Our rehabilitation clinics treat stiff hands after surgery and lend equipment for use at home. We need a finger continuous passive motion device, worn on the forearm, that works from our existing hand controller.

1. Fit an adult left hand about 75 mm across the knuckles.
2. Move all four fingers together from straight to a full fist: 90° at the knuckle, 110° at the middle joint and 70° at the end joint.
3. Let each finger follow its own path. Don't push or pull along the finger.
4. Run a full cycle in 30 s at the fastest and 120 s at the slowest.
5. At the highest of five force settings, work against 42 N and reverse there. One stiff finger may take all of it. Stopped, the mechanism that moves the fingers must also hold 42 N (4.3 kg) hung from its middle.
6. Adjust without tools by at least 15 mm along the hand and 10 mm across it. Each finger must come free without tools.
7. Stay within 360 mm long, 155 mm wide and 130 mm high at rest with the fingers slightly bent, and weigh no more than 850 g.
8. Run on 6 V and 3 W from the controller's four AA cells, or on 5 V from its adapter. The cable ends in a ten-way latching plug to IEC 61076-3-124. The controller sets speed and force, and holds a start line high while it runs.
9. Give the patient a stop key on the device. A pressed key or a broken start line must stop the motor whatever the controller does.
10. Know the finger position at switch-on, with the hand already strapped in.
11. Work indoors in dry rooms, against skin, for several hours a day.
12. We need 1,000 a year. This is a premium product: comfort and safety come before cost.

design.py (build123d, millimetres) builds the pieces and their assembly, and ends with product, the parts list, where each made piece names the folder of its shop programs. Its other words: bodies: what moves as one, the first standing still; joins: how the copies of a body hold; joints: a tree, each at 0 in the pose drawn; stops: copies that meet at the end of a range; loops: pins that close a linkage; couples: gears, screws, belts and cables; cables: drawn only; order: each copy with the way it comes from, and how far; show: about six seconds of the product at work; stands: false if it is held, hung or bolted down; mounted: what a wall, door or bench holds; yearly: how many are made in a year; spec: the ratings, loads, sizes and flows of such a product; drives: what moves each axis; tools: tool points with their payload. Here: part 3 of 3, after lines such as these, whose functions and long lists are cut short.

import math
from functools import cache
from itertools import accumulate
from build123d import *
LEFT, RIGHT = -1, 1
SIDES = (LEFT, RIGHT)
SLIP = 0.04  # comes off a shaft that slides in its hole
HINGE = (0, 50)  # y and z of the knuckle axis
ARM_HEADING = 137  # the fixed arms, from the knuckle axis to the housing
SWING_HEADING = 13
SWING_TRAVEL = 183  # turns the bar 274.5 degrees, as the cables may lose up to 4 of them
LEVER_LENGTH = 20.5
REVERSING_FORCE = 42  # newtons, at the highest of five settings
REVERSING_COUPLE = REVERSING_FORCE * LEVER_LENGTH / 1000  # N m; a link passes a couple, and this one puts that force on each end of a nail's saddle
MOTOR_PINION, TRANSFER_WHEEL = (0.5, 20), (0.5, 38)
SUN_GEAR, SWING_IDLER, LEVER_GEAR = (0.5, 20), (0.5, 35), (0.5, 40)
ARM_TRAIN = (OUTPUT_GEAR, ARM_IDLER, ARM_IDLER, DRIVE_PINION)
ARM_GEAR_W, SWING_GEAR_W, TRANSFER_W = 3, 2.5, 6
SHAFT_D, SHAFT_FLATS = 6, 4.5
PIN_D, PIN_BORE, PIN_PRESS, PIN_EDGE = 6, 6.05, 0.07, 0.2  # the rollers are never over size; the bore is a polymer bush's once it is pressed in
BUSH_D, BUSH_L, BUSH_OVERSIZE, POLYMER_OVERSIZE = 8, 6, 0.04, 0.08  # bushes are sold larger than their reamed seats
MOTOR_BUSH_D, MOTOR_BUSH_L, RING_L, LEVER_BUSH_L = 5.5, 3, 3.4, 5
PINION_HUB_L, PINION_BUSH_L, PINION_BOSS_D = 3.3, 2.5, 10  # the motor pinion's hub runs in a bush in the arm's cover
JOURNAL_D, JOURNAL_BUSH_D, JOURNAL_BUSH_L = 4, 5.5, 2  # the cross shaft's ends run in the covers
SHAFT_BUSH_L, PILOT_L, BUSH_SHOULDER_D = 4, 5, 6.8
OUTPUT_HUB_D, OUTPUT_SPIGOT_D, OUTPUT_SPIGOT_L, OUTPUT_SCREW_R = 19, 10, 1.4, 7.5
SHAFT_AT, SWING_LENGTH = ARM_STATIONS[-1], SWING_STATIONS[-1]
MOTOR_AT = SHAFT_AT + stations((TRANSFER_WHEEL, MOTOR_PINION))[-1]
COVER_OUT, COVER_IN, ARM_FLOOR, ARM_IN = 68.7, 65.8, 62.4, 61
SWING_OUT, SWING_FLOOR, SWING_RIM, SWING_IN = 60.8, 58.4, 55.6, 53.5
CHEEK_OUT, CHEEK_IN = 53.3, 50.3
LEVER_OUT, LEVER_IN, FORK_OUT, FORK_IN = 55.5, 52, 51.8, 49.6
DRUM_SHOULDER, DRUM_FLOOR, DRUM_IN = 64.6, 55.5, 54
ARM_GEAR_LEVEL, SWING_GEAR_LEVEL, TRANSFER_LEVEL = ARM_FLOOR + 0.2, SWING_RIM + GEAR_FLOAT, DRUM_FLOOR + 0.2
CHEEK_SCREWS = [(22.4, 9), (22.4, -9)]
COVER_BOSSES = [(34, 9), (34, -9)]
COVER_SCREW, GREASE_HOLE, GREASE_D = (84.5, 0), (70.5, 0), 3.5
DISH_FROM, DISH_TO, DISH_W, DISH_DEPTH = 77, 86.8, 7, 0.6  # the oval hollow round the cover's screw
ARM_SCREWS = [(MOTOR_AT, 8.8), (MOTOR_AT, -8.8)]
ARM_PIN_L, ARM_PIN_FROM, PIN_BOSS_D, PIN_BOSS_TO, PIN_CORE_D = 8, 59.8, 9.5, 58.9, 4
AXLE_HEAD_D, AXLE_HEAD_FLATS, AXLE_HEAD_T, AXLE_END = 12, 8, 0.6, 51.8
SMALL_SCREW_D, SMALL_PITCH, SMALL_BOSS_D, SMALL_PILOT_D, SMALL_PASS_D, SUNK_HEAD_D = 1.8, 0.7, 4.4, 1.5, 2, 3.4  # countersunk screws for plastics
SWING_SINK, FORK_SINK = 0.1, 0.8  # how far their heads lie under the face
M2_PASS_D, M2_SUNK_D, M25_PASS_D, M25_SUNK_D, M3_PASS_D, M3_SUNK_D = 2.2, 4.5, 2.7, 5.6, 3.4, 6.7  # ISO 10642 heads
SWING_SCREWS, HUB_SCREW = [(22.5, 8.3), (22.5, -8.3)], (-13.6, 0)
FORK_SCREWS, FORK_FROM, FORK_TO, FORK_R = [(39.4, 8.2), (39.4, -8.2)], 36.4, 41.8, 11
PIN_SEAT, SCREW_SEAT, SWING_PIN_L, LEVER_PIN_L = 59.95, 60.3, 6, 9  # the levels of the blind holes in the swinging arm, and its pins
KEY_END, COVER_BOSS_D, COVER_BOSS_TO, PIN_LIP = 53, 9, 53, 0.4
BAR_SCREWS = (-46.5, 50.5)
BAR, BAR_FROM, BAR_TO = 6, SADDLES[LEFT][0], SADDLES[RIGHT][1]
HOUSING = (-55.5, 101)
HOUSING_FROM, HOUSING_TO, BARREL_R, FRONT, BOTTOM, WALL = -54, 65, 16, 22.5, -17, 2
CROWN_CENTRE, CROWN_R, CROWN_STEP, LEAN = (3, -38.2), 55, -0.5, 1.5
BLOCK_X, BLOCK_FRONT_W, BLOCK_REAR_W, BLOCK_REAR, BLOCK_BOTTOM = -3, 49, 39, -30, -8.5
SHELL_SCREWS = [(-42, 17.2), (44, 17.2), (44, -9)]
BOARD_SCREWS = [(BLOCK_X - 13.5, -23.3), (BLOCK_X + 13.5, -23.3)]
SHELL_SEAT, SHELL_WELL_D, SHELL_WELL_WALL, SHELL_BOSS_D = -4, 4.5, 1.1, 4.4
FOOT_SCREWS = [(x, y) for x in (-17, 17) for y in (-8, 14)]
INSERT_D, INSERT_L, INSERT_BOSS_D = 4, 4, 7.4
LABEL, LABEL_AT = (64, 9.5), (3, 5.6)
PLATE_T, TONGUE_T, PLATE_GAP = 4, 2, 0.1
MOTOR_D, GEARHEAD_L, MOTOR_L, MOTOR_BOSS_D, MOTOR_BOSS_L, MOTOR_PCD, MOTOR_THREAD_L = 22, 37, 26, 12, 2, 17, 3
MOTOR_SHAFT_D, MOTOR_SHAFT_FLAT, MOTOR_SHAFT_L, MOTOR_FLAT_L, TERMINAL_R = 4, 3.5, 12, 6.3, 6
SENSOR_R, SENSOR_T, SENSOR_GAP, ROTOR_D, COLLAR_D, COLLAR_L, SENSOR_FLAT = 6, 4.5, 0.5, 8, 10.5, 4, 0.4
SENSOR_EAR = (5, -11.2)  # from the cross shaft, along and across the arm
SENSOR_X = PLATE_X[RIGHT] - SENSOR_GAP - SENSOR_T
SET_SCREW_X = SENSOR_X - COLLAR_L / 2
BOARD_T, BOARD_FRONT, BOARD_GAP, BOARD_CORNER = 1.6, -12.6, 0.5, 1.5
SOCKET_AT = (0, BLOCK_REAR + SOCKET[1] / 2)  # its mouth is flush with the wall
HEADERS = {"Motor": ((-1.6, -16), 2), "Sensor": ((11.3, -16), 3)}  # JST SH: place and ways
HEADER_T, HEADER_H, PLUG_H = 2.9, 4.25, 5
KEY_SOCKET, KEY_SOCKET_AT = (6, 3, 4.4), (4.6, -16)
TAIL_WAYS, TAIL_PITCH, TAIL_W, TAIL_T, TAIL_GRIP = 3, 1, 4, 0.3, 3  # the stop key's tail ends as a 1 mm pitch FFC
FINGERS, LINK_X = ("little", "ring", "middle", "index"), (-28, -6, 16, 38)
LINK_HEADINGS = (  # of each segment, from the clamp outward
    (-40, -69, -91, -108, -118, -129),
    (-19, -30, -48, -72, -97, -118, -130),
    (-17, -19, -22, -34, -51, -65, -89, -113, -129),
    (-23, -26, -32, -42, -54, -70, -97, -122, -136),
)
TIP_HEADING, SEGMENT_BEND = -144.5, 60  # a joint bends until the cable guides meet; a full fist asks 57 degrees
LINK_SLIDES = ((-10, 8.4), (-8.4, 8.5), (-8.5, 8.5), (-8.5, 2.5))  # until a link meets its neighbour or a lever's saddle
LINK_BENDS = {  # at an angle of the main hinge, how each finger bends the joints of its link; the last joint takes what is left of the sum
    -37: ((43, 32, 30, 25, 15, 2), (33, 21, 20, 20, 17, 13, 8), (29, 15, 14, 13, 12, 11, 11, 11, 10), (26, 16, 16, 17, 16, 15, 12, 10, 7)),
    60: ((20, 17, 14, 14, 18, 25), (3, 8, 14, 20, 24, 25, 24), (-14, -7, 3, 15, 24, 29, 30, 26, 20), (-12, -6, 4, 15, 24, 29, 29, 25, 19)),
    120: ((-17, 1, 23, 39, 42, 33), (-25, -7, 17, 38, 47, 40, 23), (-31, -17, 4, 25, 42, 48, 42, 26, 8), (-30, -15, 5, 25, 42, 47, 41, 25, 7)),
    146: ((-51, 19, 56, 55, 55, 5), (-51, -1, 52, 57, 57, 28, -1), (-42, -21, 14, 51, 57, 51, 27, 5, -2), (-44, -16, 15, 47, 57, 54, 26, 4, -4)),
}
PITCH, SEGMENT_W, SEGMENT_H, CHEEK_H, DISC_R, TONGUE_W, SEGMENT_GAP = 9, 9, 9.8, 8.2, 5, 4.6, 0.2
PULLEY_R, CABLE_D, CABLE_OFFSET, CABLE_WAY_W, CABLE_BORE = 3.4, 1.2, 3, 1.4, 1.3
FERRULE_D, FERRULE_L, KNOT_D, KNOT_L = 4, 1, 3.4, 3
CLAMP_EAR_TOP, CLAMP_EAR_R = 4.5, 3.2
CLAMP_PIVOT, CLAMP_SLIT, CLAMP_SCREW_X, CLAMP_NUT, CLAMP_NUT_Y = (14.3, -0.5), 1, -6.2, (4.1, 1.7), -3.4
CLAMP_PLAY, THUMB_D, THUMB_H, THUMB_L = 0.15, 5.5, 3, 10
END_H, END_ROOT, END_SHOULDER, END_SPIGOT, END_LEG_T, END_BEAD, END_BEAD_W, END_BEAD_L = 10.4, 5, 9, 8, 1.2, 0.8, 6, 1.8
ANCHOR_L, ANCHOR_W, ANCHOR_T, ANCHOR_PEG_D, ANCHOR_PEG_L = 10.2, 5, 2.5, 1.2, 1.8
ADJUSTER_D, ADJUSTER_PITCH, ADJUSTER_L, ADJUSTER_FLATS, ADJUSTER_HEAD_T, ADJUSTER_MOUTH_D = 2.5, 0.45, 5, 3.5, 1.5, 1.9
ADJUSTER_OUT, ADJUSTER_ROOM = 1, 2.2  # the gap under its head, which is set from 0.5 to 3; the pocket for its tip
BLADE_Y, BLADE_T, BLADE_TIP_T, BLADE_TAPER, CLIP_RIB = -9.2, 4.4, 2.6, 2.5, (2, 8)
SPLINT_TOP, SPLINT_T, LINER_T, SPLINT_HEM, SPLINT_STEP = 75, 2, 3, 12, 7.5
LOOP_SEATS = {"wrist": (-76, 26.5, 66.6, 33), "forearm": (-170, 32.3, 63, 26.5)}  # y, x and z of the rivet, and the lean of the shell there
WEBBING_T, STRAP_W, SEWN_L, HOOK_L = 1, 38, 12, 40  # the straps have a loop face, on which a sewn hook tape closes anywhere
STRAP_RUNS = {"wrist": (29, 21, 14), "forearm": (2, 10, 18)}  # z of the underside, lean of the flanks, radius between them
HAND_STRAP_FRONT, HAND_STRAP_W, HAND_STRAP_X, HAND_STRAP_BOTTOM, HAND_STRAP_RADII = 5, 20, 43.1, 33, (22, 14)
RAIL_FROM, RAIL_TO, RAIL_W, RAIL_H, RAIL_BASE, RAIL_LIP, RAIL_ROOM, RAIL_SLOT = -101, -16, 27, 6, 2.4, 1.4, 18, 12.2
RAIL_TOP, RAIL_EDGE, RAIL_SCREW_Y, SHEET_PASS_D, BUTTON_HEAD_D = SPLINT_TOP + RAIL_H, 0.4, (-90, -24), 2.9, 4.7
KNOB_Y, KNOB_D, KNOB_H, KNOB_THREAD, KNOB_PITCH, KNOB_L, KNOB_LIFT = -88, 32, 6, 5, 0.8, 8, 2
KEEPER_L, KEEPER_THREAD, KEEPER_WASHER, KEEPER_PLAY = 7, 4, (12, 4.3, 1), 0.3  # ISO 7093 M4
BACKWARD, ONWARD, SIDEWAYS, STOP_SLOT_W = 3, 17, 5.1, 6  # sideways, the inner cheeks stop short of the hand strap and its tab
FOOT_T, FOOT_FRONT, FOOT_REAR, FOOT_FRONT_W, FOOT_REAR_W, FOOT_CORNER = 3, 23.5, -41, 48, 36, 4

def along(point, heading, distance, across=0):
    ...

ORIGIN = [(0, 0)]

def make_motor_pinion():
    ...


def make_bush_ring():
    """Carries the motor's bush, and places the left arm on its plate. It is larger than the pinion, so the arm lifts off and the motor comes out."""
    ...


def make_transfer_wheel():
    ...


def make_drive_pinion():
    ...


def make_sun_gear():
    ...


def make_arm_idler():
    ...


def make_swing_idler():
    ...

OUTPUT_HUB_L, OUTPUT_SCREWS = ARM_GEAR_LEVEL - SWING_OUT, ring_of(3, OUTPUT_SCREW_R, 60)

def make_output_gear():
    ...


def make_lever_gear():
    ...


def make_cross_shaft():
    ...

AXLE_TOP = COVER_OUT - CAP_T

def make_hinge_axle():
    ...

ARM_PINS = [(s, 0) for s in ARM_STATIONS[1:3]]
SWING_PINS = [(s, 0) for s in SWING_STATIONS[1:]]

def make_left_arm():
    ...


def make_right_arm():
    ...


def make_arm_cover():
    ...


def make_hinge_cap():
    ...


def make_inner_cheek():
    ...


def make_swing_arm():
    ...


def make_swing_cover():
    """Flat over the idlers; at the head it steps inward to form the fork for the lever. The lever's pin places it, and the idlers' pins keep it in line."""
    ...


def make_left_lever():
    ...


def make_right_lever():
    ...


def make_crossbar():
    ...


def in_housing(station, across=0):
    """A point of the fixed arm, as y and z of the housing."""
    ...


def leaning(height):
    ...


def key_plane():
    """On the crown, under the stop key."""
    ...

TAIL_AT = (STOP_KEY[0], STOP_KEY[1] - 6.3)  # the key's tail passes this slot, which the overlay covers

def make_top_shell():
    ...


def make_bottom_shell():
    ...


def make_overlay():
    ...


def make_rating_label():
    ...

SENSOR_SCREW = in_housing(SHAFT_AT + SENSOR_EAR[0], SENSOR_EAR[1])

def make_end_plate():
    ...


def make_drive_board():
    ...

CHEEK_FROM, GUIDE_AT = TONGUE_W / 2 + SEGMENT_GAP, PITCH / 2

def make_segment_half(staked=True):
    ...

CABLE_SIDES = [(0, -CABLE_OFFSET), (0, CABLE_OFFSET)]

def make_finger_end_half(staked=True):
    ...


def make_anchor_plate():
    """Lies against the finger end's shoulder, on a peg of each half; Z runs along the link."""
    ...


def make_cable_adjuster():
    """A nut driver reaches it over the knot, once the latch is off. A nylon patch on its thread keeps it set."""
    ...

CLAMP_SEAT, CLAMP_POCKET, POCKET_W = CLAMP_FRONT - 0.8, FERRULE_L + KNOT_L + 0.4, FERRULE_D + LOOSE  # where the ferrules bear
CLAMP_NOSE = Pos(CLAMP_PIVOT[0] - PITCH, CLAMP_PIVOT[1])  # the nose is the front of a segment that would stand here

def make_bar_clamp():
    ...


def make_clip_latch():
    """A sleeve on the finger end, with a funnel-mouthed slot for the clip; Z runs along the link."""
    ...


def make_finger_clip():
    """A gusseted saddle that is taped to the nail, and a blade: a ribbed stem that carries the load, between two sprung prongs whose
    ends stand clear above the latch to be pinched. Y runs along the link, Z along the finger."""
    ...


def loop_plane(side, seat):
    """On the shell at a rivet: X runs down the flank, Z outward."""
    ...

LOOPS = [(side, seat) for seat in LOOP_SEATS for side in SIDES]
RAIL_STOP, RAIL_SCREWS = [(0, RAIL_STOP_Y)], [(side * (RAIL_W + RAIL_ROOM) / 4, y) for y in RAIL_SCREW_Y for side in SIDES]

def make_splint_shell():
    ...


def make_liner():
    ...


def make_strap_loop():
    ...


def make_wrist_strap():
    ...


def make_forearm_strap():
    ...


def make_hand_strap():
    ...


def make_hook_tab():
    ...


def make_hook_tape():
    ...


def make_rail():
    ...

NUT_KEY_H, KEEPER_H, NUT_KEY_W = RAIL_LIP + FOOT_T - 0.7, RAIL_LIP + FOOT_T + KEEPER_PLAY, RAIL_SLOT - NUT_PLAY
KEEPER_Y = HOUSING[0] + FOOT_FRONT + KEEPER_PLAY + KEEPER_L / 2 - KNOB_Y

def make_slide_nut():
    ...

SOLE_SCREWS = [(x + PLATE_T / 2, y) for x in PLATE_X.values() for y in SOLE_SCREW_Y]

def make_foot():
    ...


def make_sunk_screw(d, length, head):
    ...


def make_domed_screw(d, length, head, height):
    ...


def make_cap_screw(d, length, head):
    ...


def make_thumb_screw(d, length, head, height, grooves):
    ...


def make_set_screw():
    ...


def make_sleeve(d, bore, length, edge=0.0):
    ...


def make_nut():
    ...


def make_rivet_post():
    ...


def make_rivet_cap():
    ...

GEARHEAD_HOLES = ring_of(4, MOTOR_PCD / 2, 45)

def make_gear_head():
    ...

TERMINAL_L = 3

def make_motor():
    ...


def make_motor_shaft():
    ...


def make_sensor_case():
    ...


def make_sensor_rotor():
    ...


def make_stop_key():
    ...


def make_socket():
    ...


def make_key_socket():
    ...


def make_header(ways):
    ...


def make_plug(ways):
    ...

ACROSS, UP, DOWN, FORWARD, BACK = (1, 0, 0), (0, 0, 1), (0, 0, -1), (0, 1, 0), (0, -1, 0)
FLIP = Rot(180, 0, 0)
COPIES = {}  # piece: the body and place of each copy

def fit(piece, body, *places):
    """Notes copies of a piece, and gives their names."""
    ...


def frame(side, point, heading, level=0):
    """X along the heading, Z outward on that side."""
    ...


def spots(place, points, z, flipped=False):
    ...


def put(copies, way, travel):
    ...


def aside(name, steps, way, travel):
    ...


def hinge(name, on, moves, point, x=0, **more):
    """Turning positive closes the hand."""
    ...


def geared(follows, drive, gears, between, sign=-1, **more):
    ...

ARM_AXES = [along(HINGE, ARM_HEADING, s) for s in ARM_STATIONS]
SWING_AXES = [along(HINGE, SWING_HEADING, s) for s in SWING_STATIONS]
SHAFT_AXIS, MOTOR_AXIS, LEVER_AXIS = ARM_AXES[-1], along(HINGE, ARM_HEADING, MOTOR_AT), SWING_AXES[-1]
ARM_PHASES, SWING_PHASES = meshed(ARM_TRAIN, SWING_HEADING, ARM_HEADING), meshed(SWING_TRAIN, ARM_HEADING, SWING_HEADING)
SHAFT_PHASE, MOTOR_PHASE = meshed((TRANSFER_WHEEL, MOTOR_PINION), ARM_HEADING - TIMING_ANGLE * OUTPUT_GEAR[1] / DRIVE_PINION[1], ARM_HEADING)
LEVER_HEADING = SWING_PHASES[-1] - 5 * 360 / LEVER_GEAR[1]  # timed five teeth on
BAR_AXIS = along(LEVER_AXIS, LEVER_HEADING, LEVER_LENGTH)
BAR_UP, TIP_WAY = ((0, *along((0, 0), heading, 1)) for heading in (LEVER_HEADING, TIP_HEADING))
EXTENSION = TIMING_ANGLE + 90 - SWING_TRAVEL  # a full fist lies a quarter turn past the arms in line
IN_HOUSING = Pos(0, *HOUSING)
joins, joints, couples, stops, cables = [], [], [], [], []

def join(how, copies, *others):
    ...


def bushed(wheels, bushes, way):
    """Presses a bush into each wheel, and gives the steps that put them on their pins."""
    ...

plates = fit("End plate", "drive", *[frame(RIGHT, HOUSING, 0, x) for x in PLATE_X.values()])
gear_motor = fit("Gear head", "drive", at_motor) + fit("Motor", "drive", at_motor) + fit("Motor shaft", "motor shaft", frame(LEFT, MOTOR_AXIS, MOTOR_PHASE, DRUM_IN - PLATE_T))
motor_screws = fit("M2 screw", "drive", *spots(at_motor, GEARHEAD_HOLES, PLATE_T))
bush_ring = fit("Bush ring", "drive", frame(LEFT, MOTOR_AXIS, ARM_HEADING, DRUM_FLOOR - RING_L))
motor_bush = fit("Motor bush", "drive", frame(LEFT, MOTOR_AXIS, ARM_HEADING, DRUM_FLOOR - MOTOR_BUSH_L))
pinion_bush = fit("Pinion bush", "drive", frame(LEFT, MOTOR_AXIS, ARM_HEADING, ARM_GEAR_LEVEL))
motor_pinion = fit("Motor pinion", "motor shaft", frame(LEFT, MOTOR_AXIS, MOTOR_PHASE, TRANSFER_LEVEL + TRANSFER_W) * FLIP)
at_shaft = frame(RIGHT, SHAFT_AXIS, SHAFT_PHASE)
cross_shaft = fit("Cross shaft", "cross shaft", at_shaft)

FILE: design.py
transfer_wheel = fit("Transfer wheel", "cross shaft", frame(LEFT, SHAFT_AXIS, SHAFT_PHASE, TRANSFER_LEVEL + TRANSFER_W) * FLIP)
sensor = fit("Sensor case", "drive", frame(RIGHT, SHAFT_AXIS, ARM_HEADING, SENSOR_X)) + fit("Sensor rotor", "cross shaft", at_shaft * Pos(0, 0, SENSOR_X))
sensor_screw = fit("Sensor screw", "drive", *spots(frame(RIGHT, HOUSING, 0), [SENSOR_SCREW], SENSOR_X, True))
set_screw = fit("Set screw", "cross shaft", at_shaft * Pos(0, SHAFT_D / 2 - SENSOR_FLAT + 3, SET_SCREW_X) * Rot(-90, 0, 0))
join("glue", motor_pinion, gear_motor[2])
join("press", motor_bush, *bush_ring)

# Both arms
mount_arm, fill_arm = {}, {}
for side, hand in zip(SIDES, ("left", "right")):
    out, inward = (side, 0, 0), (-side, 0, 0)
    at_arm, at_swing = frame(side, HINGE, ARM_HEADING), frame(side, HINGE, SWING_HEADING)
    floor, swinging = DRUM_FLOOR if side == LEFT else ARM_FLOOR, f"{hand} swing arm"
    arm = fit(f"{hand.title()} arm", "drive", at_arm)
    shaft_bush = fit("Shaft bush", "drive", at_arm * Pos(SHAFT_AT, 0, floor - SHAFT_BUSH_L))
    arm_pins = fit("Arm pin", "drive", *spots(at_arm, ARM_PINS, ARM_PIN_FROM))
    arm_screws = fit("M2.5 screw", "drive", *spots(at_arm, ARM_SCREWS, floor))
    pinion = fit("Drive pinion", "cross shaft", frame(side, SHAFT_AXIS, SHAFT_PHASE, ARM_GEAR_LEVEL))
    idlers = [fit("Arm idler", f"{hand} arm idler {k}", frame(side, ARM_AXES[k], ARM_PHASES[k], ARM_GEAR_LEVEL))[0] for k in (1, 2)]
    idler_bushes = [fit("Idler bush", f"{hand} arm idler {k}", frame(side, ARM_AXES[k], 0, ARM_GEAR_LEVEL))[0] for k in (1, 2)]
    output = fit("Output gear", swinging, at_swing * Pos(0, 0, ARM_GEAR_LEVEL))
    hinge_bush = fit("Hinge bush", swinging, at_swing * Pos(0, 0, SWING_OUT - OUTPUT_SPIGOT_L + 0.1))
    swing = fit("Swing arm", swinging, at_swing)
    swing_pins = fit("Swing pin", swinging, *spots(at_swing, SWING_PINS[:2], PIN_SEAT, True))
    swing_pins += fit("Lever pin", swinging, *spots(at_swing, SWING_PINS[2:], PIN_SEAT, True))
    output_screws = fit("M2 screw", swinging, *spots(at_swing, OUTPUT_SCREWS, SWING_FLOOR, True))
    cover = fit("Arm cover", "drive", at_arm)
    cover_bushes = fit("Journal bush", "drive", at_arm * Pos(SHAFT_AT, 0, COVER_IN)) + (pinion_bush if side == LEFT else [])
    outer_screw = fit("Cover screw 6", "drive", *spots(at_arm, [COVER_SCREW], COVER_OUT - DISH_DEPTH))
    inner_screws = fit("Cover screw 6", "drive", *spots(at_arm, COVER_BOSSES, ARM_IN, True))
    axle = fit("Hinge axle", "drive", at_arm * Pos(0, 0, AXLE_END))
    sun = fit("Sun gear", "drive", at_arm * Pos(0, 0, SWING_GEAR_LEVEL))
    planets = [fit("Swing idler", f"{hand} swing idler {k}", frame(side, SWING_AXES[k], SWING_PHASES[k], SWING_GEAR_LEVEL))[0] for k in (1, 2)]
    planet_bushes = [fit("Swing bush", f"{hand} swing idler {k}", frame(side, SWING_AXES[k], 0, SWING_GEAR_LEVEL))[0] for k in (1, 2)]
    lever_gear = fit("Lever gear", "crossbar", frame(side, LEVER_AXIS, LEVER_HEADING, SWING_GEAR_LEVEL))
    lever_bush = fit("Lever bush", "crossbar", frame(side, LEVER_AXIS, 0, KEY_END + 0.1))
    blade = fit(f"{hand.title()} lever", "crossbar", frame(RIGHT, LEVER_AXIS, LEVER_HEADING, min(side * LEVER_IN, side * LEVER_OUT)))
    swing_cover = fit("Swing cover", swinging, at_swing)
    swing_screws = fit("Cover screw 6", swinging, *spots(at_swing, [*SWING_SCREWS, HUB_SCREW], SWING_IN + SWING_SINK, True))
    swing_screws += fit("Cover screw 9", swinging, *spots(at_swing, FORK_SCREWS, FORK_IN + FORK_SINK, True))
    cheek = fit("Inner cheek", "drive", at_arm)
    cheek_screws = fit("Cover screw 9", "drive", *spots(at_arm, CHEEK_SCREWS, CHEEK_IN, True)) + fit("M2 screw", "drive", *spots(at_arm, ORIGIN, CHEEK_IN, True))
    cap = fit("Hinge cap", "drive", at_arm * Pos(0, 0, AXLE_TOP))
    join("press", shaft_bush + arm_pins, *arm)
    join("press", hinge_bush, *output)
    join("press", swing_pins, *swing, *swing_cover)  # the cover grips the idlers' pins between the flanks of its slots
    join("press", arm_pins + cover_bushes, *cover)
    join("press", output, *swing)
    join("glue", cap, *axle)

    mount_arm[side] = [*aside(f"{hand} arm", [put(arm, out, 5), put(shaft_bush + arm_pins, out, 20)], out, 30), put(arm_screws, out, 25)]
    fill_arm[side] = [
        put(pinion, out, 12), *bushed(idlers[::-1], idler_bushes[::-1], out),
        *aside(f"{hand} output", [put(output, out, 5), put(hinge_bush, out, 12)], out, 15),
        *aside(swinging, [put(swing, out, 5), put(swing_pins, inward, 15)], inward, 20), put(output_screws, inward, 15),
        *aside(f"{hand} cover", [put(cover, out, 5), put(cover_bushes, inward, 8)], out, 12), put(outer_screw, out, 12), put(inner_screws, inward, 15), put(axle, out, 20),
        put(sun, inward, 15), *bushed(planets + lever_gear, planet_bushes + lever_bush, inward), put(blade, inward, 15),
        put(swing_cover, inward, 25), put(swing_screws, inward, 15), put(cheek, inward, 12), put(cheek_screws, inward, 15), put(cap, out, 8),
    ]

    main = "main hinge" if side == LEFT else "right hinge"
    joints.append(hinge(main, "drive", swinging, HINGE, side * SWING_OUT, range=[EXTENSION, EXTENSION + SWING_TRAVEL]))
    for k in (1, 2):
        joints.append(hinge(f"{hand} arm idler {k}", "drive", f"{hand} arm idler {k}", ARM_AXES[k], side * ARM_FLOOR))
        joints.append(hinge(f"{hand} swing idler {k}", swinging, f"{hand} swing idler {k}", SWING_AXES[k], side * SWING_FLOOR))
    train = list(zip((main, f"{hand} arm idler 1", f"{hand} arm idler 2", "cross shaft"), ARM_TRAIN, output + idlers + pinion))[::-side]
    couples += [geared(b[0], a[0], (b[1], a[1]), [b[2], a[2]]) for a, b in zip(train, train[1:])]
    couples.append(geared(f"{hand} swing idler 1", main, (SWING_IDLER, SUN_GEAR), [planets[0], *sun], 1, planet=True))
    couples.append(geared(f"{hand} swing idler 2", f"{hand} swing idler 1", (SWING_IDLER, SWING_IDLER), planets[::-1]))

joints += [
    hinge("cross shaft", "drive", "cross shaft", SHAFT_AXIS),
    hinge("motor shaft", "drive", "motor shaft", MOTOR_AXIS, -DRUM_IN),
    hinge("lever pivot", "left swing arm", "crossbar", LEVER_AXIS, -LEVER_OUT, range=[EXTENSION / 2, (EXTENSION + SWING_TRAVEL) / 2]),
]
couples += [
    geared("motor shaft", "cross shaft", (MOTOR_PINION, TRANSFER_WHEEL), motor_pinion + transfer_wheel),
    geared("lever pivot", "left swing idler 2", (LEVER_GEAR, SWING_IDLER), ["Lever gear-1", "Swing idler-2"]),
]

# Housing, board and foot
bottom_shell, top_shell = fit("Bottom shell", "drive", IN_HOUSING), fit("Top shell", "drive", IN_HOUSING)
inserts = fit("Insert", "drive", *spots(IN_HOUSING, FOOT_SCREWS, BOTTOM, True))
board = fit("Drive board", "drive", IN_HOUSING * Pos(0, 0, -BOARD_T))
sockets, plugs = fit("Socket", "drive", IN_HOUSING * Pos(*SOCKET_AT)) + fit("Key socket", "drive", IN_HOUSING * Pos(*KEY_SOCKET_AT)), []
for point, ways in HEADERS.values():
    sockets += fit(f"Header {ways}-way", "drive", IN_HOUSING * Pos(*point))
    plugs += fit(f"Plug {ways}-way", "drive", IN_HOUSING * Pos(*point))
    join("press", plugs[-1:], sockets[-1])

shell_screws = fit("Shell screw", "drive", *spots(IN_HOUSING, SHELL_SCREWS + BOARD_SCREWS, SHELL_SEAT, True))
stop_key, overlay = fit("Stop key", "drive", IN_HOUSING * key_plane().location), fit("Overlay", "drive", IN_HOUSING * key_plane().location)
label = fit("Rating label", "drive", IN_HOUSING * Pos(LABEL_AT[0], FRONT - leaning(LABEL_AT[1]), LABEL_AT[1]) * Rot(LEAN - 90, 0, 0))
foot = fit("Foot", "drive", IN_HOUSING * Pos(0, 0, BOTTOM - FOOT_T))
foot_screws = fit("M3 screw", "drive", *spots(IN_HOUSING, FOOT_SCREWS, BOTTOM - FOOT_T, True)) + fit("Sole screw", "drive", *spots(IN_HOUSING, SOLE_SCREWS, BOTTOM - FOOT_T, True))
slide_nut = fit("Slide nut", "slide", Pos(0, KNOB_Y, RAIL_TOP - RAIL_LIP))
knob = fit("Lock knob", "knob", Pos(0, KNOB_Y, RAIL_TOP + FOOT_T))
at_keeper = Pos(0, KNOB_Y + KEEPER_Y, RAIL_TOP - RAIL_LIP + KEEPER_H)
keeper_washer, keeper_screw = fit("Keeper washer", "slide", at_keeper), fit("Keeper screw", "slide", at_keeper * Pos(0, 0, KEEPER_WASHER[2]))
join("press", inserts, *bottom_shell)  # knurled and set hot
join("solder", sockets, *board)
join("glue", stop_key + overlay + label, *top_shell)

# Crossbar and the four links; the little finger's end pieces are blue
at_bar = Pos(0, *BAR_AXIS) * Rot(LEVER_HEADING - 90, 0, 0)
crossbar = fit("Crossbar", "crossbar", at_bar)
bar_screws = fit("Bar screw", "crossbar", *spots(at_bar, [(x, 0) for x in BAR_SCREWS], BAR / 2))
CORD, CABLE_END = "#b9a27c fabric", END_SHOULDER + ANCHOR_T + ADJUSTER_OUT + ADJUSTER_HEAD_T
build_links = []
for finger, x, headings, slide in zip(FINGERS, LINK_X, LINK_HEADINGS, LINK_SLIDES):
    colour, body = "Blue" if finger == "little" else "Black", f"{finger} clamp"
    at_clamp = frame(RIGHT, BAR_AXIS, LEVER_HEADING - 90, x)
    clamp = fit(f"{colour} bar clamp", body, at_clamp)
    nut = fit("Clamp nut", body, at_clamp * Pos(CLAMP_SCREW_X, CLAMP_NUT_Y + CLAMP_NUT[1] / 2) * Rot(90, 0, 0))
    thumb = fit(f"{colour} thumb screw", body, at_clamp * Pos(CLAMP_SCREW_X, CLAMP_EAR_TOP) * Rot(-90, 0, 0))
    joints.append({"name": body, "type": "slide", "on": "crossbar", "moves": body, "at": [x, *BAR_AXIS], "axis": ACROSS, "range": slide, "holds_by": clamp + crossbar})
    lines = {-1: [], 1: []}

    def thread_cables(body, place, distance=0, offset=CABLE_OFFSET):
        for way, line in lines.items():
            start = place * Pos(distance, way * offset)
            line.append([body, list(start.position), list(start.x_axis.direction)])

    def tie_knots(body, place, distance):
        for way in lines:
            ends = [place * Pos(distance + x, way * CABLE_OFFSET) for x in (0, KNOT_L)]
            cables.append({"d": KNOT_D, "finish": CORD, "through": [[body, list(end.position), list(end.x_axis.direction)] for end in ends]})

    at_ferrules = at_clamp * Pos(CLAMP_SEAT - FERRULE_L, CLAMP_PIVOT[1])
    ferrules = fit("Ferrule", body, *[at_ferrules * Pos(0, way * CABLE_OFFSET) * Rot(0, 90, 0) for way in lines])
    tie_knots(body, at_ferrules, -KNOT_L)
    thread_cables(body, at_ferrules)
    thread_cables(body, at_clamp * CLAMP_NOSE, GUIDE_AT)
    steps = [put(clamp, ACROSS, 5), put(nut + ferrules, ACROSS, 12), put(thumb, BAR_UP, 15)]
    point, before = along(BAR_AXIS, LEVER_HEADING - 90, *CLAMP_PIVOT), LEVER_HEADING - 90
    for k, heading in enumerate((*headings, TIP_HEADING), 1):
        tip, on, body = k > len(headings), body, f"{finger} link part {k}"
        place, bend = frame(RIGHT, point, heading, x), before - heading
        halves = fit(f"{colour} finger end half" if tip else "Segment half", body, place * FLIP, place)
        join("stake", halves[:1], halves[1])
        joints.append(hinge(f"{finger} link joint {k}", on, body, point, x, range=[-SEGMENT_BEND - bend, SEGMENT_BEND - bend], limp=True))
        steps.append(put(halves[:1], (-1, 0, 0), 10))
        thread_cables(on, frame(RIGHT, point, heading + bend / 2, x), offset=PULLEY_R + CABLE_D / 2)
        thread_cables(body, place, GUIDE_AT)
        if tip:
            at_shoulder = place * Plane((END_SHOULDER, 0, 0), x_dir=(0, 0, -1), z_dir=(1, 0, 0)).location
            steps.append(put(fit("Anchor plate", body, at_shoulder), ACROSS, 10))
        steps.append(put(halves[1:], ACROSS, 10))
        point, before = along(point, heading, PITCH), heading
    adjusters = fit("Cable adjuster", body, *spots(at_shoulder, CABLE_SIDES, ANCHOR_T + ADJUSTER_OUT))
    thread_cables(body, place, CABLE_END)
    tie_knots(body, place, CABLE_END)
    latch = fit("Clip latch", body, at_shoulder)
    clip = fit("Finger clip", body, place * Plane((0, BLADE_Y, 0), x_dir=(0, 0, 1), z_dir=(0, 1, 0)).location)
    join("snap", latch, *halves)
    join("snap", clip, *latch)
    build_links += aside(f"{finger} link", [*steps, put(adjusters, TIP_WAY, 12), put(latch, TIP_WAY, 12), put(clip, TIP_WAY, 18)], ACROSS, BAR_TO - x + SEGMENT_W)
    # Two cables of pre-stretched UHMWPE braid (2000 N, 800 N at a knot; 215 N at the reversing couple) keep the sum of the link's bends, and slide dry on acetal.
    # Each is threaded through the closed link and knotted at both ends, and is renewed the same way. The adjusters then set 20 N and the tip's angle.
    cables += [{"d": CABLE_D, "finish": CORD, "through": line} for line in lines.values()]

# Splint
shell, liner = fit("Splint shell", "splint", Location()), fit("Liner", "splint", Location())
rail = fit("Rail", "splint", Pos(0, 0, SPLINT_TOP))
rail_screws = fit("Rail screw", "splint", *spots(Location(), RAIL_SCREWS, SPLINT_TOP - SPLINT_T, True))
stop_screw = fit("Stop screw", "splint", *spots(Location(), RAIL_STOP, SPLINT_TOP + RAIL_BASE))
straps = {seat: fit(f"{seat.title()} strap", "splint", Pos(0, LOOP_SEATS[seat][0] + STRAP_W / 2, 0) * Rot(90, 0, 0)) for seat in LOOP_SEATS}
hook_tapes = {seat: fit("Hook tape", "splint", Pos(0, LOOP_SEATS[seat][0], STRAP_RUNS[seat][0] - WEBBING_T)) for seat in LOOP_SEATS}
for name, straps_or_tapes in (("Hand strap", straps), ("Hook tab", hook_tapes)):
    straps_or_tapes["hand"] = fit(name, "splint", Pos(0, HAND_STRAP_FRONT, 0) * Rot(90, 0, 0))
for seat, strap in straps.items():
    join("sew", hook_tapes[seat], *strap)
rivet_loops = []
for side, seat in LOOPS:
    flank = loop_plane(side, seat)
    loop, post = fit("Strap loop", "splint", flank.location), fit("Rivet post", "splint", flank.location)
    cap = fit("Black rivet cap" if seat == "wrist" else "Rivet cap", "splint", flank.location)
    rivet_loops += [put(post, -flank.z_dir, 10), put(loop, flank.z_dir, 10), put(cap, flank.z_dir, 10)]
    join("crimp", cap, *post)
    join("press", cap, *loop)
    if side == LEFT:  # the other end is only folded through its loop, and hooked
        join("sew", straps[seat], *loop)
join("glue", liner + straps["hand"], *shell)

KNOB_TRAVEL = 360 * (HOUSING[1] + BLOCK_BOTTOM - RAIL_TOP - FOOT_T - KNOB_H) / KNOB_PITCH  # the housing keeps it captive
# The knob's head bears on the foot and draws the slide nut up under the rail's lips; its tip runs in the rail's stop slot
locked = {"after": {"lock knob": 180}, "holds_by": knob + foot}
joints[:0] = [
    {"name": "lengthwise", "type": "slide", "on": "splint", "moves": "slide", "at": [0, KNOB_Y, RAIL_TOP], "axis": FORWARD, "range": [-BACKWARD, ONWARD], **locked},
    {"name": "sideways", "type": "slide", "on": "slide", "moves": "drive", "at": [0, KNOB_Y, RAIL_TOP], "axis": ACROSS, "range": [-SIDEWAYS, SIDEWAYS], **locked},
    {"name": "lock knob", "type": "screw", "on": "slide", "moves": "knob", "at": [0, KNOB_Y, RAIL_TOP], "axis": UP, "pitch": KNOB_PITCH, "range": [0, KNOB_TRAVEL]},
]
stops += [{"joint": "lengthwise", "at": -BACKWARD, "between": slide_nut + stop_screw}, {"joint": "lengthwise", "at": ONWARD, "between": knob + rail}]
stops += [{"joint": "lock knob", "at": KNOB_TRAVEL, "between": knob + bottom_shell}]
stops += [{"joint": "sideways", "at": way * SIDEWAYS, "between": foot + slide_nut} for way in SIDES]

# Each side is built flat on its own end plate, where a driver reaches its inner screws; then the right side slides onto the cross shaft.
# The right drive pinion is timed by sight before the cover goes on, and its nest keeps it so
LEFTWARD = (-1, 0, 0)
order = [
    put(plates[:1], UP, 5), put(gear_motor, ACROSS, 25), put(motor_screws, LEFTWARD, 12),
    *aside("bush ring", [put(bush_ring, LEFTWARD, 5), put(motor_bush, LEFTWARD, 8)], LEFTWARD, 15), put(motor_pinion, LEFTWARD, 12),
    *mount_arm[LEFT], put(cross_shaft, ACROSS, 30), put(transfer_wheel, LEFTWARD, 20), *fill_arm[LEFT],
    *aside("right side", [put(plates[1:], UP, 5), put(sensor, LEFTWARD, 12), put(sensor_screw, LEFTWARD, 12), *mount_arm[RIGHT], *fill_arm[RIGHT]], ACROSS, 30),
    put(set_screw, (0, *along((0, 0), SHAFT_PHASE + 90, 1)), 8),
    *aside("bottom shell", [put(bottom_shell, UP, 5), put(inserts, DOWN, 10), *aside("board", [put(board, UP, 5), put(sockets, UP, 8)], UP, 12)], DOWN, 25),
    put(plugs, UP, 10),
    *aside("top shell", [put(top_shell, UP, 5), put(stop_key, key_plane().z_dir, 5), put(overlay, key_plane().z_dir, 5), put(label, FORWARD, 5)], UP, 25), put(shell_screws, DOWN, 30),
    *aside("foot", [put(foot, UP, 5), put(slide_nut, DOWN, 10), put(knob, UP, 12), put(keeper_washer, UP, 5), put(keeper_screw, UP, 12)], DOWN, 12), put(foot_screws, DOWN, 12),
    *aside("crossbar", [put(crossbar, UP, 5), *build_links], BAR_UP, 80), put(bar_screws, BAR_UP, 15),
    {"group": "splint", "steps": [
        put(shell, UP, 5), put(rail, UP, 10), put(rail_screws, DOWN, 12), put(stop_screw, UP, 12), *rivet_loops, put(liner, DOWN, 60),
        *({"put": pieces[seat], "in_place": "threaded"} for seat in straps for pieces in (straps, hook_tapes)),
    ]},
    put(["@splint"], BACK, 110) | {"aside": {knob[0]: [0, 0, KNOB_LIFT]}},
]


def wire(d, finish, *points):
    """A lead inside the housing, through points with their directions."""
    return {"d": d, "finish": finish, "through": [["drive", [x, y + HOUSING[0], z + HOUSING[1]], list(way)] for (x, y, z), way in points]}


# Supply: 6 V from the four AA cells of the hand controller (or 5 V from its adapter; the board works down to 3.5 V), 1 A at most, at the socket
#   Motor (0.5 A rated): fuse F1, switch Q1 and H-bridge Q3 to Q6, with shunt R1; red and black lead to header J2
#     The controller starts it softly, and on the highest setting reverses it at 0.19 A over its idle 0.03 A: the reversing couple at the bar, 1.3 N m at the main hinge.
#     Comparator U3 trips the stop latch at 0.25 A, or 1 N m at the bar, whatever the controller does. One stiff finger's link bears that alone.
#   3.3 V from regulator U4, 1 mA: gates, latch, comparator and position sensor (three-core lead to header J3), which the controller reads against a ground core that carries no current
#   Stop key, normally open: flat tail, folded long enough to open the housing, to socket J4. The controller's START line loops out to the key and back, and the key shorts it to ground.
#     Pressed, torn or unplugged, or with START low or broken, it clears latch U2, which opens Q1 and shuts gates U1 before the bridge, until the controller starts anew
TERMINAL_X = PLATE_T - DRUM_IN + GEARHEAD_L + MOTOR_L + TERMINAL_L
for way, finish in ((1, "red plastic"), (-1, "black plastic")):
    terminal, (x, y) = in_housing(MOTOR_AT + way * TERMINAL_R), HEADERS["Motor"][0]
    cables.append(wire(0.9, finish, ((TERMINAL_X, *terminal), ACROSS), ((TERMINAL_X + 5.5 - 1.5 * way, -5.5 - 2.5 * way, 3.5 + 2.5 * way), BACK),
                       ((TERMINAL_X - 1, -11.6, 5.6 + 0.8 * way), (-1, -0.15, 0.1)), ((x + 4.5, y + 3 + 0.4 * way, 7.8 + 0.6 * way), (-1, -0.4, 0.1)), ((x - 0.5 * way, y, PLUG_H), DOWN)))
cables += [
    wire(1.2, "grey plastic", ((SENSOR_X, *in_housing(SHAFT_AT + 0.6 * SENSOR_EAR[0] + 2, 0.6 * SENSOR_EAR[1] + 1)), (-1, 0, 0)), ((32, 4, 8), (-1, -0.6, 0.4)), ((20, -5, 10.5), (-1, -1, 0)),
         ((13.5, -12.5, 10.2), (-0.6, -1, -0.2)), ((*HEADERS["Sensor"][0], PLUG_H), DOWN)),
    wire(TAIL_T, "clear", ((TAIL_AT[0], TAIL_AT[1] + 1.2, BARREL_R - 2.4), (0, -1, -1)), ((3.5, -16, 10.4), (-0.4, -0.4, -1)), ((-2, -19, 8.6), (-1, -0.2, 0)), ((-12, -19.5, 8.4), (-1, 0, 0)),
         ((-12, -19.5, 5.6), ACROSS), ((0, -19.5, 6), (1, 0.2, 0.2)), ((3.6, -17.2, 7.2), (1, 1, 0)), ((*KEY_SOCKET_AT, KEY_SOCKET[2]), DOWN)),
]


def hand_at(angle):
    """Two cables keep the sum of a link's bends, so its tip turns with the bar."""
    pose = {"main hinge": angle}
    for k, (finger, headings) in enumerate(zip(FINGERS, LINK_HEADINGS)):
        drawn = [a - b for a, b in zip((LEVER_HEADING - 90, *headings), headings)]
        turns = [bend - rest for bend, rest in zip(LINK_BENDS[angle][k] if angle else drawn, drawn)]
        pose |= {f"{finger} link joint {n}": turn for n, turn in enumerate((*turns, -sum(turns)), 1)}
    return pose


def fitted(piece, shape):
    return [place * shape for _, place in COPIES[piece]]


if __name__ == "__main__":
    clamp, finger_end, thumb_screw, rivet_cap = make_bar_clamp(), make_finger_end_half(), make_thumb_screw(2, THUMB_L, THUMB_D, THUMB_H, 12), make_rivet_cap()
    assembly = Compound(children=[
        *fitted("Splint shell", make_splint_shell()),  # Splint shell
        *fitted("Liner", make_liner()),  # Liner
        *fitted("Strap loop", make_strap_loop()),  # Strap loop
        *fitted("Rivet post", make_rivet_post()),  # Rivet post
        *fitted("Rivet cap", rivet_cap),  # Rivet cap
        *fitted("Black rivet cap", rivet_cap),  # Black rivet cap
        *fitted("Hand strap", make_hand_strap()),  # Hand strap
        *fitted("Hook tab", make_hook_tab()),  # Hook tab
        *fitted("Hook tape", make_hook_tape()),  # Hook tape
        *fitted("Wrist strap", make_wrist_strap()),  # Wrist strap
        *fitted("Forearm strap", make_forearm_strap()),  # Forearm strap
        *fitted("Rail", make_rail()),  # Rail
        *fitted("Rail screw", make_sunk_screw(2.5, 6, M25_SUNK_D)),  # Rail screw
        *fitted("Stop screw", make_domed_screw(2.5, 4, BUTTON_HEAD_D, 1.4)),  # Stop screw
        *fitted("Keeper washer", make_sleeve(*KEEPER_WASHER)),  # Keeper washer
        *fitted("Keeper screw", make_domed_screw(KEEPER_THREAD, 6, 7.6, 2.2)),  # Keeper screw
        *fitted("Slide nut", make_slide_nut()),  # Slide nut
        *fitted("Lock knob", make_thumb_screw(KNOB_THREAD, KNOB_L, KNOB_D, KNOB_H, 48)),  # Lock knob
        *fitted("Foot", make_foot()),  # Foot
        *fitted("Bottom shell", make_bottom_shell()),  # Bottom shell
        *fitted("Top shell", make_top_shell()),  # Top shell
        *fitted("Insert", make_sleeve(INSERT_D, 3, -INSERT_L)),  # Insert
        *fitted("Overlay", make_overlay()),  # Overlay
        *fitted("Stop key", make_stop_key()),  # Stop key
        *fitted("Rating label", make_rating_label()),  # Rating label
        *fitted("Drive board", make_drive_board()),  # Drive board
        *fitted("Socket", make_socket()),  # Socket
        *fitted("Key socket", make_key_socket()),  # Key socket
        *fitted("Header 2-way", make_header(2)),  # Header 2-way
        *fitted("Header 3-way", make_header(3)),  # Header 3-way
        *fitted("Plug 2-way", make_plug(2)),  # Plug 2-way
        *fitted("Plug 3-way", make_plug(3)),  # Plug 3-way
        *fitted("End plate", make_end_plate()),  # End plate
        *fitted("Gear head", make_gear_head()),  # Gear head
        *fitted("Motor", make_motor()),  # Motor
        *fitted("Motor shaft", make_motor_shaft()),  # Motor shaft
        *fitted("Motor pinion", make_motor_pinion()),  # Motor pinion
        *fitted("Transfer wheel", make_transfer_wheel()),  # Transfer wheel
        *fitted("Cross shaft", make_cross_shaft()),  # Cross shaft
        *fitted("Sensor case", make_sensor_case()),  # Sensor case
        *fitted("Sensor rotor", make_sensor_rotor()),  # Sensor rotor
        *fitted("Left arm", make_left_arm()),  # Left arm
        *fitted("Right arm", make_right_arm()),  # Right arm
        *fitted("Arm cover", make_arm_cover()),  # Arm cover
        *fitted("Inner cheek", make_inner_cheek()),  # Inner cheek
        *fitted("Hinge cap", make_hinge_cap()),  # Hinge cap
        *fitted("Hinge axle", make_hinge_axle()),  # Hinge axle
        *fitted("Hinge bush", make_sleeve(BUSH_D + BUSH_OVERSIZE, SHAFT_D, BUSH_L, 0.25)),  # Hinge bush
        *fitted("Shaft bush", make_sleeve(BUSH_D, SHAFT_D, SHAFT_BUSH_L, 0.25)),  # Shaft bush
        *fitted("Journal bush", make_sleeve(JOURNAL_BUSH_D, JOURNAL_D + SLIP, JOURNAL_BUSH_L, 0.2)),  # Journal bush
        *fitted("Bush ring", make_bush_ring()),  # Bush ring
        *fitted("Motor bush", make_sleeve(MOTOR_BUSH_D + BUSH_OVERSIZE, MOTOR_SHAFT_D + SLIP, MOTOR_BUSH_L, 0.2)),  # Motor bush
        *fitted("Pinion bush", make_sleeve(BUSH_D, SHAFT_D + SLIP, PINION_BUSH_L, 0.2)),  # Pinion bush
        *fitted("Drive pinion", make_drive_pinion()),  # Drive pinion
        *fitted("Arm idler", make_arm_idler()),  # Arm idler
        *fitted("Idler bush", make_sleeve(BUSH_D + POLYMER_OVERSIZE, PIN_BORE, ARM_GEAR_W, 0.2)),  # Idler bush
        *fitted("Output gear", make_output_gear()),  # Output gear
        *fitted("Swing arm", make_swing_arm()),  # Swing arm
        *fitted("Swing cover", make_swing_cover()),  # Swing cover
        *fitted("Sun gear", make_sun_gear()),  # Sun gear
        *fitted("Swing idler", make_swing_idler()),  # Swing idler
        *fitted("Lever gear", make_lever_gear()),  # Lever gear
        *fitted("Arm pin", make_sleeve(PIN_D, 0, ARM_PIN_L, PIN_EDGE)),  # Arm pin
        *fitted("Lever pin", make_sleeve(PIN_D, 0, LEVER_PIN_L, PIN_EDGE)),  # Lever pin
        *fitted("Swing pin", make_sleeve(PIN_D, 0, SWING_PIN_L, PIN_EDGE)),  # Swing pin
        *fitted("Swing bush", make_sleeve(BUSH_D + POLYMER_OVERSIZE, PIN_BORE, SWING_GEAR_W, 0.2)),  # Swing bush
        *fitted("Lever bush", make_sleeve(BUSH_D + POLYMER_OVERSIZE, PIN_BORE, LEVER_BUSH_L, 0.2)),  # Lever bush
        *fitted("Left lever", make_left_lever()),  # Left lever
        *fitted("Right lever", make_right_lever()),  # Right lever
        *fitted("Crossbar", make_crossbar()),  # Crossbar
        *fitted("Blue bar clamp", clamp),  # Blue bar clamp
        *fitted("Black bar clamp", clamp),  # Black bar clamp
        *fitted("Blue thumb screw", thumb_screw),  # Blue thumb screw
        *fitted("Black thumb screw", thumb_screw),  # Black thumb screw
        *fitted("Clamp nut", make_nut()),  # Clamp nut
        *fitted("Segment half", make_segment_half()),  # Segment half
        *fitted("Ferrule", make_sleeve(FERRULE_D, CABLE_BORE, FERRULE_L)),  # Ferrule
        *fitted("Anchor plate", make_anchor_plate()),  # Anchor plate
        *fitted("Cable adjuster", make_cable_adjuster()),  # Cable adjuster
        *fitted("Blue finger end half", finger_end),  # Blue finger end half
        *fitted("Black finger end half", finger_end),  # Black finger end half
        *fitted("Clip latch", make_clip_latch()),  # Clip latch
        *fitted("Finger clip", make_finger_clip()),  # Finger clip
        *fitted("M2 screw", make_sunk_screw(2, 6, M2_SUNK_D)),  # M2 screw
        *fitted("Bar screw", make_sunk_screw(2, 10, M2_SUNK_D)),  # Bar screw
        *fitted("M2.5 screw", make_domed_screw(2.5, 5, BUTTON_HEAD_D, 1.4)),  # M2.5 screw
        *fitted("M3 screw", make_sunk_screw(3, 6, M3_SUNK_D)),  # M3 screw
        *fitted("Sole screw", make_cap_screw(2, 6, 3.8)),  # Sole screw
        *fitted("Sensor screw", make_cap_screw(2, 8, 3.8)),  # Sensor screw
        *fitted("Set screw", make_set_screw()),  # Set screw
        *fitted("Shell screw", make_domed_screw(2.2, 9.5, 4.2, 1.8)),  # Shell screw
        *fitted("Cover screw 6", make_sunk_screw(SMALL_SCREW_D, 6, SUNK_HEAD_D)),  # Cover screw 6
        *fitted("Cover screw 9", make_sunk_screw(SMALL_SCREW_D, 9, SUNK_HEAD_D)),  # Cover screw 9
    ])


def made(folder, material, finish, **more):
    return {"folder": folder, "material": material, "finish": finish, **more}


def bought(name, material, finish, grams, *threads):
    return {"bought": name, "material": material, "finish": finish, "grams": grams, **({"threads": list(threads)} if threads else {})}


def thread(male, d, pitch, start, end):
    return {"male": male, "d": d, "pitch": pitch, "from": list(start), "to": list(end)}


WHITE, BLACK, BLUE = "#f1f1ee plastic", "#26282a plastic", "#1287c8 plastic"
ALUMINIUM, PROFILE, SOFT_SHEET = "aluminium 6061-T6", "aluminium 6063-T6", "aluminium 1050-H14"
STAINLESS, STAINLESS_WIRE, BRASS, PIN_STEEL = "stainless steel 303", "stainless steel 304", "brass C360", "bearing steel 100Cr6"
GEAR_STEEL = "alloy steel 42CrMo4"  # heat-treated as sold, about 30 HRC: the cross shaft, and the two wheels that swing less than a turn
CASE_STEEL = "case-hardening steel 16MnCr5"  # 58 HRC: every other gear
ACETAL, NYLON = "acetal (POM)", "PA6-GF30"
GEAR_MOTOR = "planetary gear motor 22 mm, 6 V 3 W, 690:1, 8.7 rpm, 1.2 N m, output bearing 50 N radial with 0.1 play"
SENSOR = "hollow-shaft potentiometer 10k, bore 6, endless (no stops), 340 degrees of track"
RIVET = "double-cap rivet 4 x 9, grips 4.2"

product = {
    "name": "Finger continuous passive motion device",
    "yearly": 1000,
    "pieces": {
        "Splint shell": made("splint_shell", SOFT_SHEET, "#f1f1ee paint"),
        "Liner": made("liner", "foam", "#13808f foam"),
        "Strap loop": made("strap_loop", ACETAL, WHITE),
        **{f"{name} strap": made(f"{name.lower()}_strap", "fabric", "#e6e7ea fabric") for name in ("Hand", "Wrist", "Forearm")},
        **{f"Hook {name}": made(f"hook_{name}", "fabric", "#f1f1ee fabric") for name in ("tab", "tape")},
        "Rail": made("rail", PROFILE, "#f1f1ee paint"),
        "Slide nut": made("slide_nut", BRASS, "brass"),
        "Foot": made("foot", ALUMINIUM, "#f1f1ee paint"),
        "Bottom shell": made("bottom_shell", "ABS", WHITE),
        "Top shell": made("top_shell", "ABS", WHITE),
        "Overlay": made("overlay", "PET", "#12a393 plastic"),
        "Rating label": made("rating_label", "PET", "#1557a8 plastic"),
        "Drive board": made("drive_board", "FR4", "green"),
        "End plate": made("end_plate", ALUMINIUM, "#26282a anodised"),
        **{name: made(name.lower().replace(" ", "_"), CASE_STEEL, "blackened steel") for name in ("Motor pinion", "Transfer wheel", "Drive pinion", "Arm idler", "Sun gear", "Swing idler")},
        **{name: made(name.lower().replace(" ", "_"), GEAR_STEEL, "blackened steel") for name in ("Output gear", "Lever gear", "Cross shaft")},
        "Bush ring": made("bush_ring", ALUMINIUM, "aluminium"),
        "Hinge axle": made("hinge_axle", STAINLESS, "stainless steel"),
        **{name: made(name.lower().replace(" ", "_"), NYLON, BLACK) for name in ("Left arm", "Right arm", "Arm cover", "Inner cheek", "Swing arm", "Swing cover")},
        "Hinge cap": made("hinge_cap", "ABS", WHITE),
        **{name: made(name.lower().replace(" ", "_"), ALUMINIUM, "#26282a anodised") for name in ("Left lever", "Right lever", "Crossbar")},
        **{f"{colour} bar clamp": made("bar_clamp", ACETAL, finish) for colour, finish in (("Blue", BLUE), ("Black", BLACK))},
        **{f"{colour} finger end half": made("finger_end_half", ACETAL, finish, set=True) for colour, finish in (("Blue", BLUE), ("Black", BLACK))},
        "Segment half": made("segment_half", ACETAL, WHITE, set=True),
        "Anchor plate": made("anchor_plate", BRASS, "brass", threads=[thread(False, ADJUSTER_D, ADJUSTER_PITCH, (*p, 0), (*p, ANCHOR_T)) for p in CABLE_SIDES]),
        "Cable adjuster": made("cable_adjuster", STAINLESS_WIRE, "stainless steel", threads=[thread(True, ADJUSTER_D, ADJUSTER_PITCH, (0, 0, -ADJUSTER_PITCH), (0, 0, -ADJUSTER_L))]),
        "Clip latch": made("clip_latch", ACETAL, WHITE),
        "Finger clip": made("finger_clip", "PC", "#e9e7ee plastic"),
        "Gear head": bought(GEAR_MOTOR, "steel", "steel", 55, *(thread(False, 2, 0.4, (*p, 0), (*p, -MOTOR_THREAD_L)) for p in GEARHEAD_HOLES)),
        "Motor": bought(GEAR_MOTOR, "zinc steel", "grey zinc steel", 34),
        "Motor shaft": bought(GEAR_MOTOR, "steel C45", "steel", 2),
        "Sensor case": bought(SENSOR, "PBT-GF30", "#2a4f9e plastic", 1.5),
        "Sensor rotor": bought(SENSOR, BRASS, "brass", 2.5, thread(False, 2, 0.4, (0, COLLAR_D / 2, -COLLAR_L / 2), (0, SHAFT_D / 2, -COLLAR_L / 2))),
        "Stop key": bought("membrane dome key 10 mm, normally open, 24 V 50 mA, on a 3-way FFC tail at 1 mm pitch whose outer ways join at the key", "PET", "#8a76c8 plastic", 0.2),
        "Socket": bought("latching I/O socket ix Industrial type B, 10 ways, 1.5 A, steel shell on four through-hole legs, 5000 matings", "stainless steel 304", "blackened steel", 0.8),
        "Key socket": bought("top-entry FFC socket, 3 ways at 1 mm pitch, for a 0.3 mm tail, 0.5 A", "PA6", "#e8e0c8 plastic", 0.1),

        **{f"Header {ways}-way": bought(f"header JST SH BM0{ways}B-SRSS-TB, 1 A", "PA6", "#e8e0c8 plastic", 0.05) for ways in (2, 3)},
        **{f"Plug {ways}-way": bought(f"keyed plug JST SHR-0{ways}V-S, 1 A", "PBT-GF30", "white plastic", 0.03) for ways in (2, 3)},
        **{name: bought(f"wrapped composite bush {size}", "mild steel strip with sintered bronze and PTFE lining", "tin-plated steel", grams)
           for name, size, grams in (("Hinge bush", "6 x 8 x 6", 0.95), ("Shaft bush", "6 x 8 x 4", 0.65), ("Motor bush", "4 x 5.5 x 3", 0.25))},
        **{name: bought(f"plain polymer sleeve bush {size}, bore E10 when pressed in", "PA6", "#4a4a48 plastic", grams)
           for name, size, grams in (("Idler bush", "6 x 8 x 3", 0.09), ("Swing bush", "6 x 8 x 2.5", 0.08), ("Lever bush", "6 x 8 x 5", 0.15), ("Journal bush", "4 x 5.5 x 2", 0.03))},
        "Pinion bush": bought("plain polymer sleeve bush 6 x 8 x 2.5, for a moulded seat", "PA6", "#4a4a48 plastic", 0.08),
        "Ferrule": bought("flat stop ferrule 4 x 1 with an eased bore of 1.3, for knotted cord", "brass C260", "brass", 0.1),
        "Rivet post": bought(RIVET, "brass C260", "nickel", 0.3),
        "Rivet cap": bought(RIVET, "brass C260", "nickel", 0.5),
        "Black rivet cap": bought(RIVET, "brass C260", "black paint", 0.5),
        "Lock knob": bought("knurled thumb screw M5 x 8, nylon head 32 x 6 on a steel stud", STAINLESS, WHITE, 7, thread(True, KNOB_THREAD, KNOB_PITCH, (0, 0, 0), (0, 0, -KNOB_L))),
        **{f"{colour} thumb screw": bought("knurled thumb screw M2 x 10, nylon head 5.5 on a steel stud", STAINLESS, finish, 0.4, thread(True, 2, 0.4, (0, 0, 0), (0, 0, -THUMB_L)))
           for colour, finish in (("Blue", BLUE), ("Black", BLACK))},
        **{f"Cover screw {length}": bought(f"countersunk thread-forming screw for plastics {SMALL_SCREW_D} x {length}", "stainless steel 304", "blackened steel", round(0.03 + 0.016 * length, 2),
                                          thread(True, SMALL_SCREW_D, -SMALL_PITCH, (0, 0, -0.8), (0, 0, -length))) for length in (6, 9)},
        "Shell screw": {"bought": "TAPPING 2.2x9.5"},
        # Every machine screw comes with a dry nylon locking patch, but for the knobs and the two bar screws, which free the bar to change the links.
        # No liquid thread locker is used: it cracks ABS and PC
        "M2 screw": {"bought": "ISO10642 M2x6"},
        "Bar screw": {"bought": "ISO10642 M2x10", "finish": "stainless steel"},
        "Rail screw": {"bought": "ISO10642 M2.5x6", "finish": "stainless steel"},
        "M2.5 screw": {"bought": "ISO7380 M2.5x5"},
        "Stop screw": {"bought": "ISO7380 M2.5x4", "finish": "stainless steel"},
        "Keeper screw": {"bought": "ISO7380 M4x6", "finish": "stainless steel"},
        "Keeper washer": bought("large or penny washer ISO7093 M4, 12 x 1, zinc steel", "mild steel", "zinc steel", 0.77),
        "M3 screw": {"bought": "ISO10642 M3x6"},
        "Sole screw": {"bought": "ISO4762 M2x6"},
        "Sensor screw": {"bought": "ISO4762 M2x8"},
        "Set screw": {"bought": "ISO4026 M2x3"},
        "Clamp nut": {"bought": "ISO4032 M2"},
        "Insert": {"bought": "INSERT M3x4"},
        **{f"{name} pin": bought(f"hardened cylindrical roller DIN 5402, 6 x {length}, 0/-0.01", PIN_STEEL, "steel", round(0.22 * length, 2))
           for name, length in (("Arm", ARM_PIN_L), ("Swing", SWING_PIN_L), ("Lever", LEVER_PIN_L))},
    },
    "bodies": {body: [f"{piece}-{k + 1}" for piece, copies in COPIES.items() for k, (on, _) in enumerate(copies) if on == body] for body in ["splint", *(j["moves"] for j in joints)]},
    "joins": joins,
    "joints": joints,
    "stops": stops,
    "loops": [{"between": ["crossbar", "right swing arm"], "at": [LEVER_OUT, *LEVER_AXIS], "axis": ACROSS}],
    "couples": couples,
    "cables": cables,
    "order": order,
    # 1.2 N m at 0.5 A x 38/20 x 35/20, less 15% in the gears; the stop latch trips long before that, at 1.5 N m
    "drives": [{"joint": "main hinge", "by": ["Gear head-1", "Motor shaft-1"], "rated": 3.3, "peak": 3.4, "speed": 15}],
    # The frame and the gearing also hold the reversing force as a dead load on the bar
    "tools": [{"on": "Crossbar-1", "at": [0, *BAR_AXIS], "payload_kg": 4.3}],
    "show": [{"move": hand_at(angle), "seconds": seconds} for angle, seconds in ((EXTENSION, 0.8), (60, 1.3), (120, 0.9), (EXTENSION + SWING_TRAVEL, 0.7), (120, 0.6), (0, 1.7))],
    "stands": False,
    "mounted": ["Splint shell-1"],  # it is strapped to a forearm, not bolted down
    "spec": {
        "size": [322, 138, 118], "grams": 660, "volts": 6, "watts": 3,
        "work": [{"drive": "main hinge", "by": "motor", "out": "lever pivot", "travel": SWING_TRAVEL / 2, "newtons": REVERSING_FORCE * LEVER_LENGTH, "rated": 3300}],
        "loads": [{"on": "Crossbar-1", "newtons": REVERSING_FORCE, "way": UP, "at": [0, *BAR_AXIS]}, {"joint": "lever pivot", "newton_metres": REVERSING_COUPLE},
                  {"on": "Finger clip-3", "newtons": REVERSING_FORCE, "way": TIP_WAY}],  # one stiff finger may take it all
    },
}
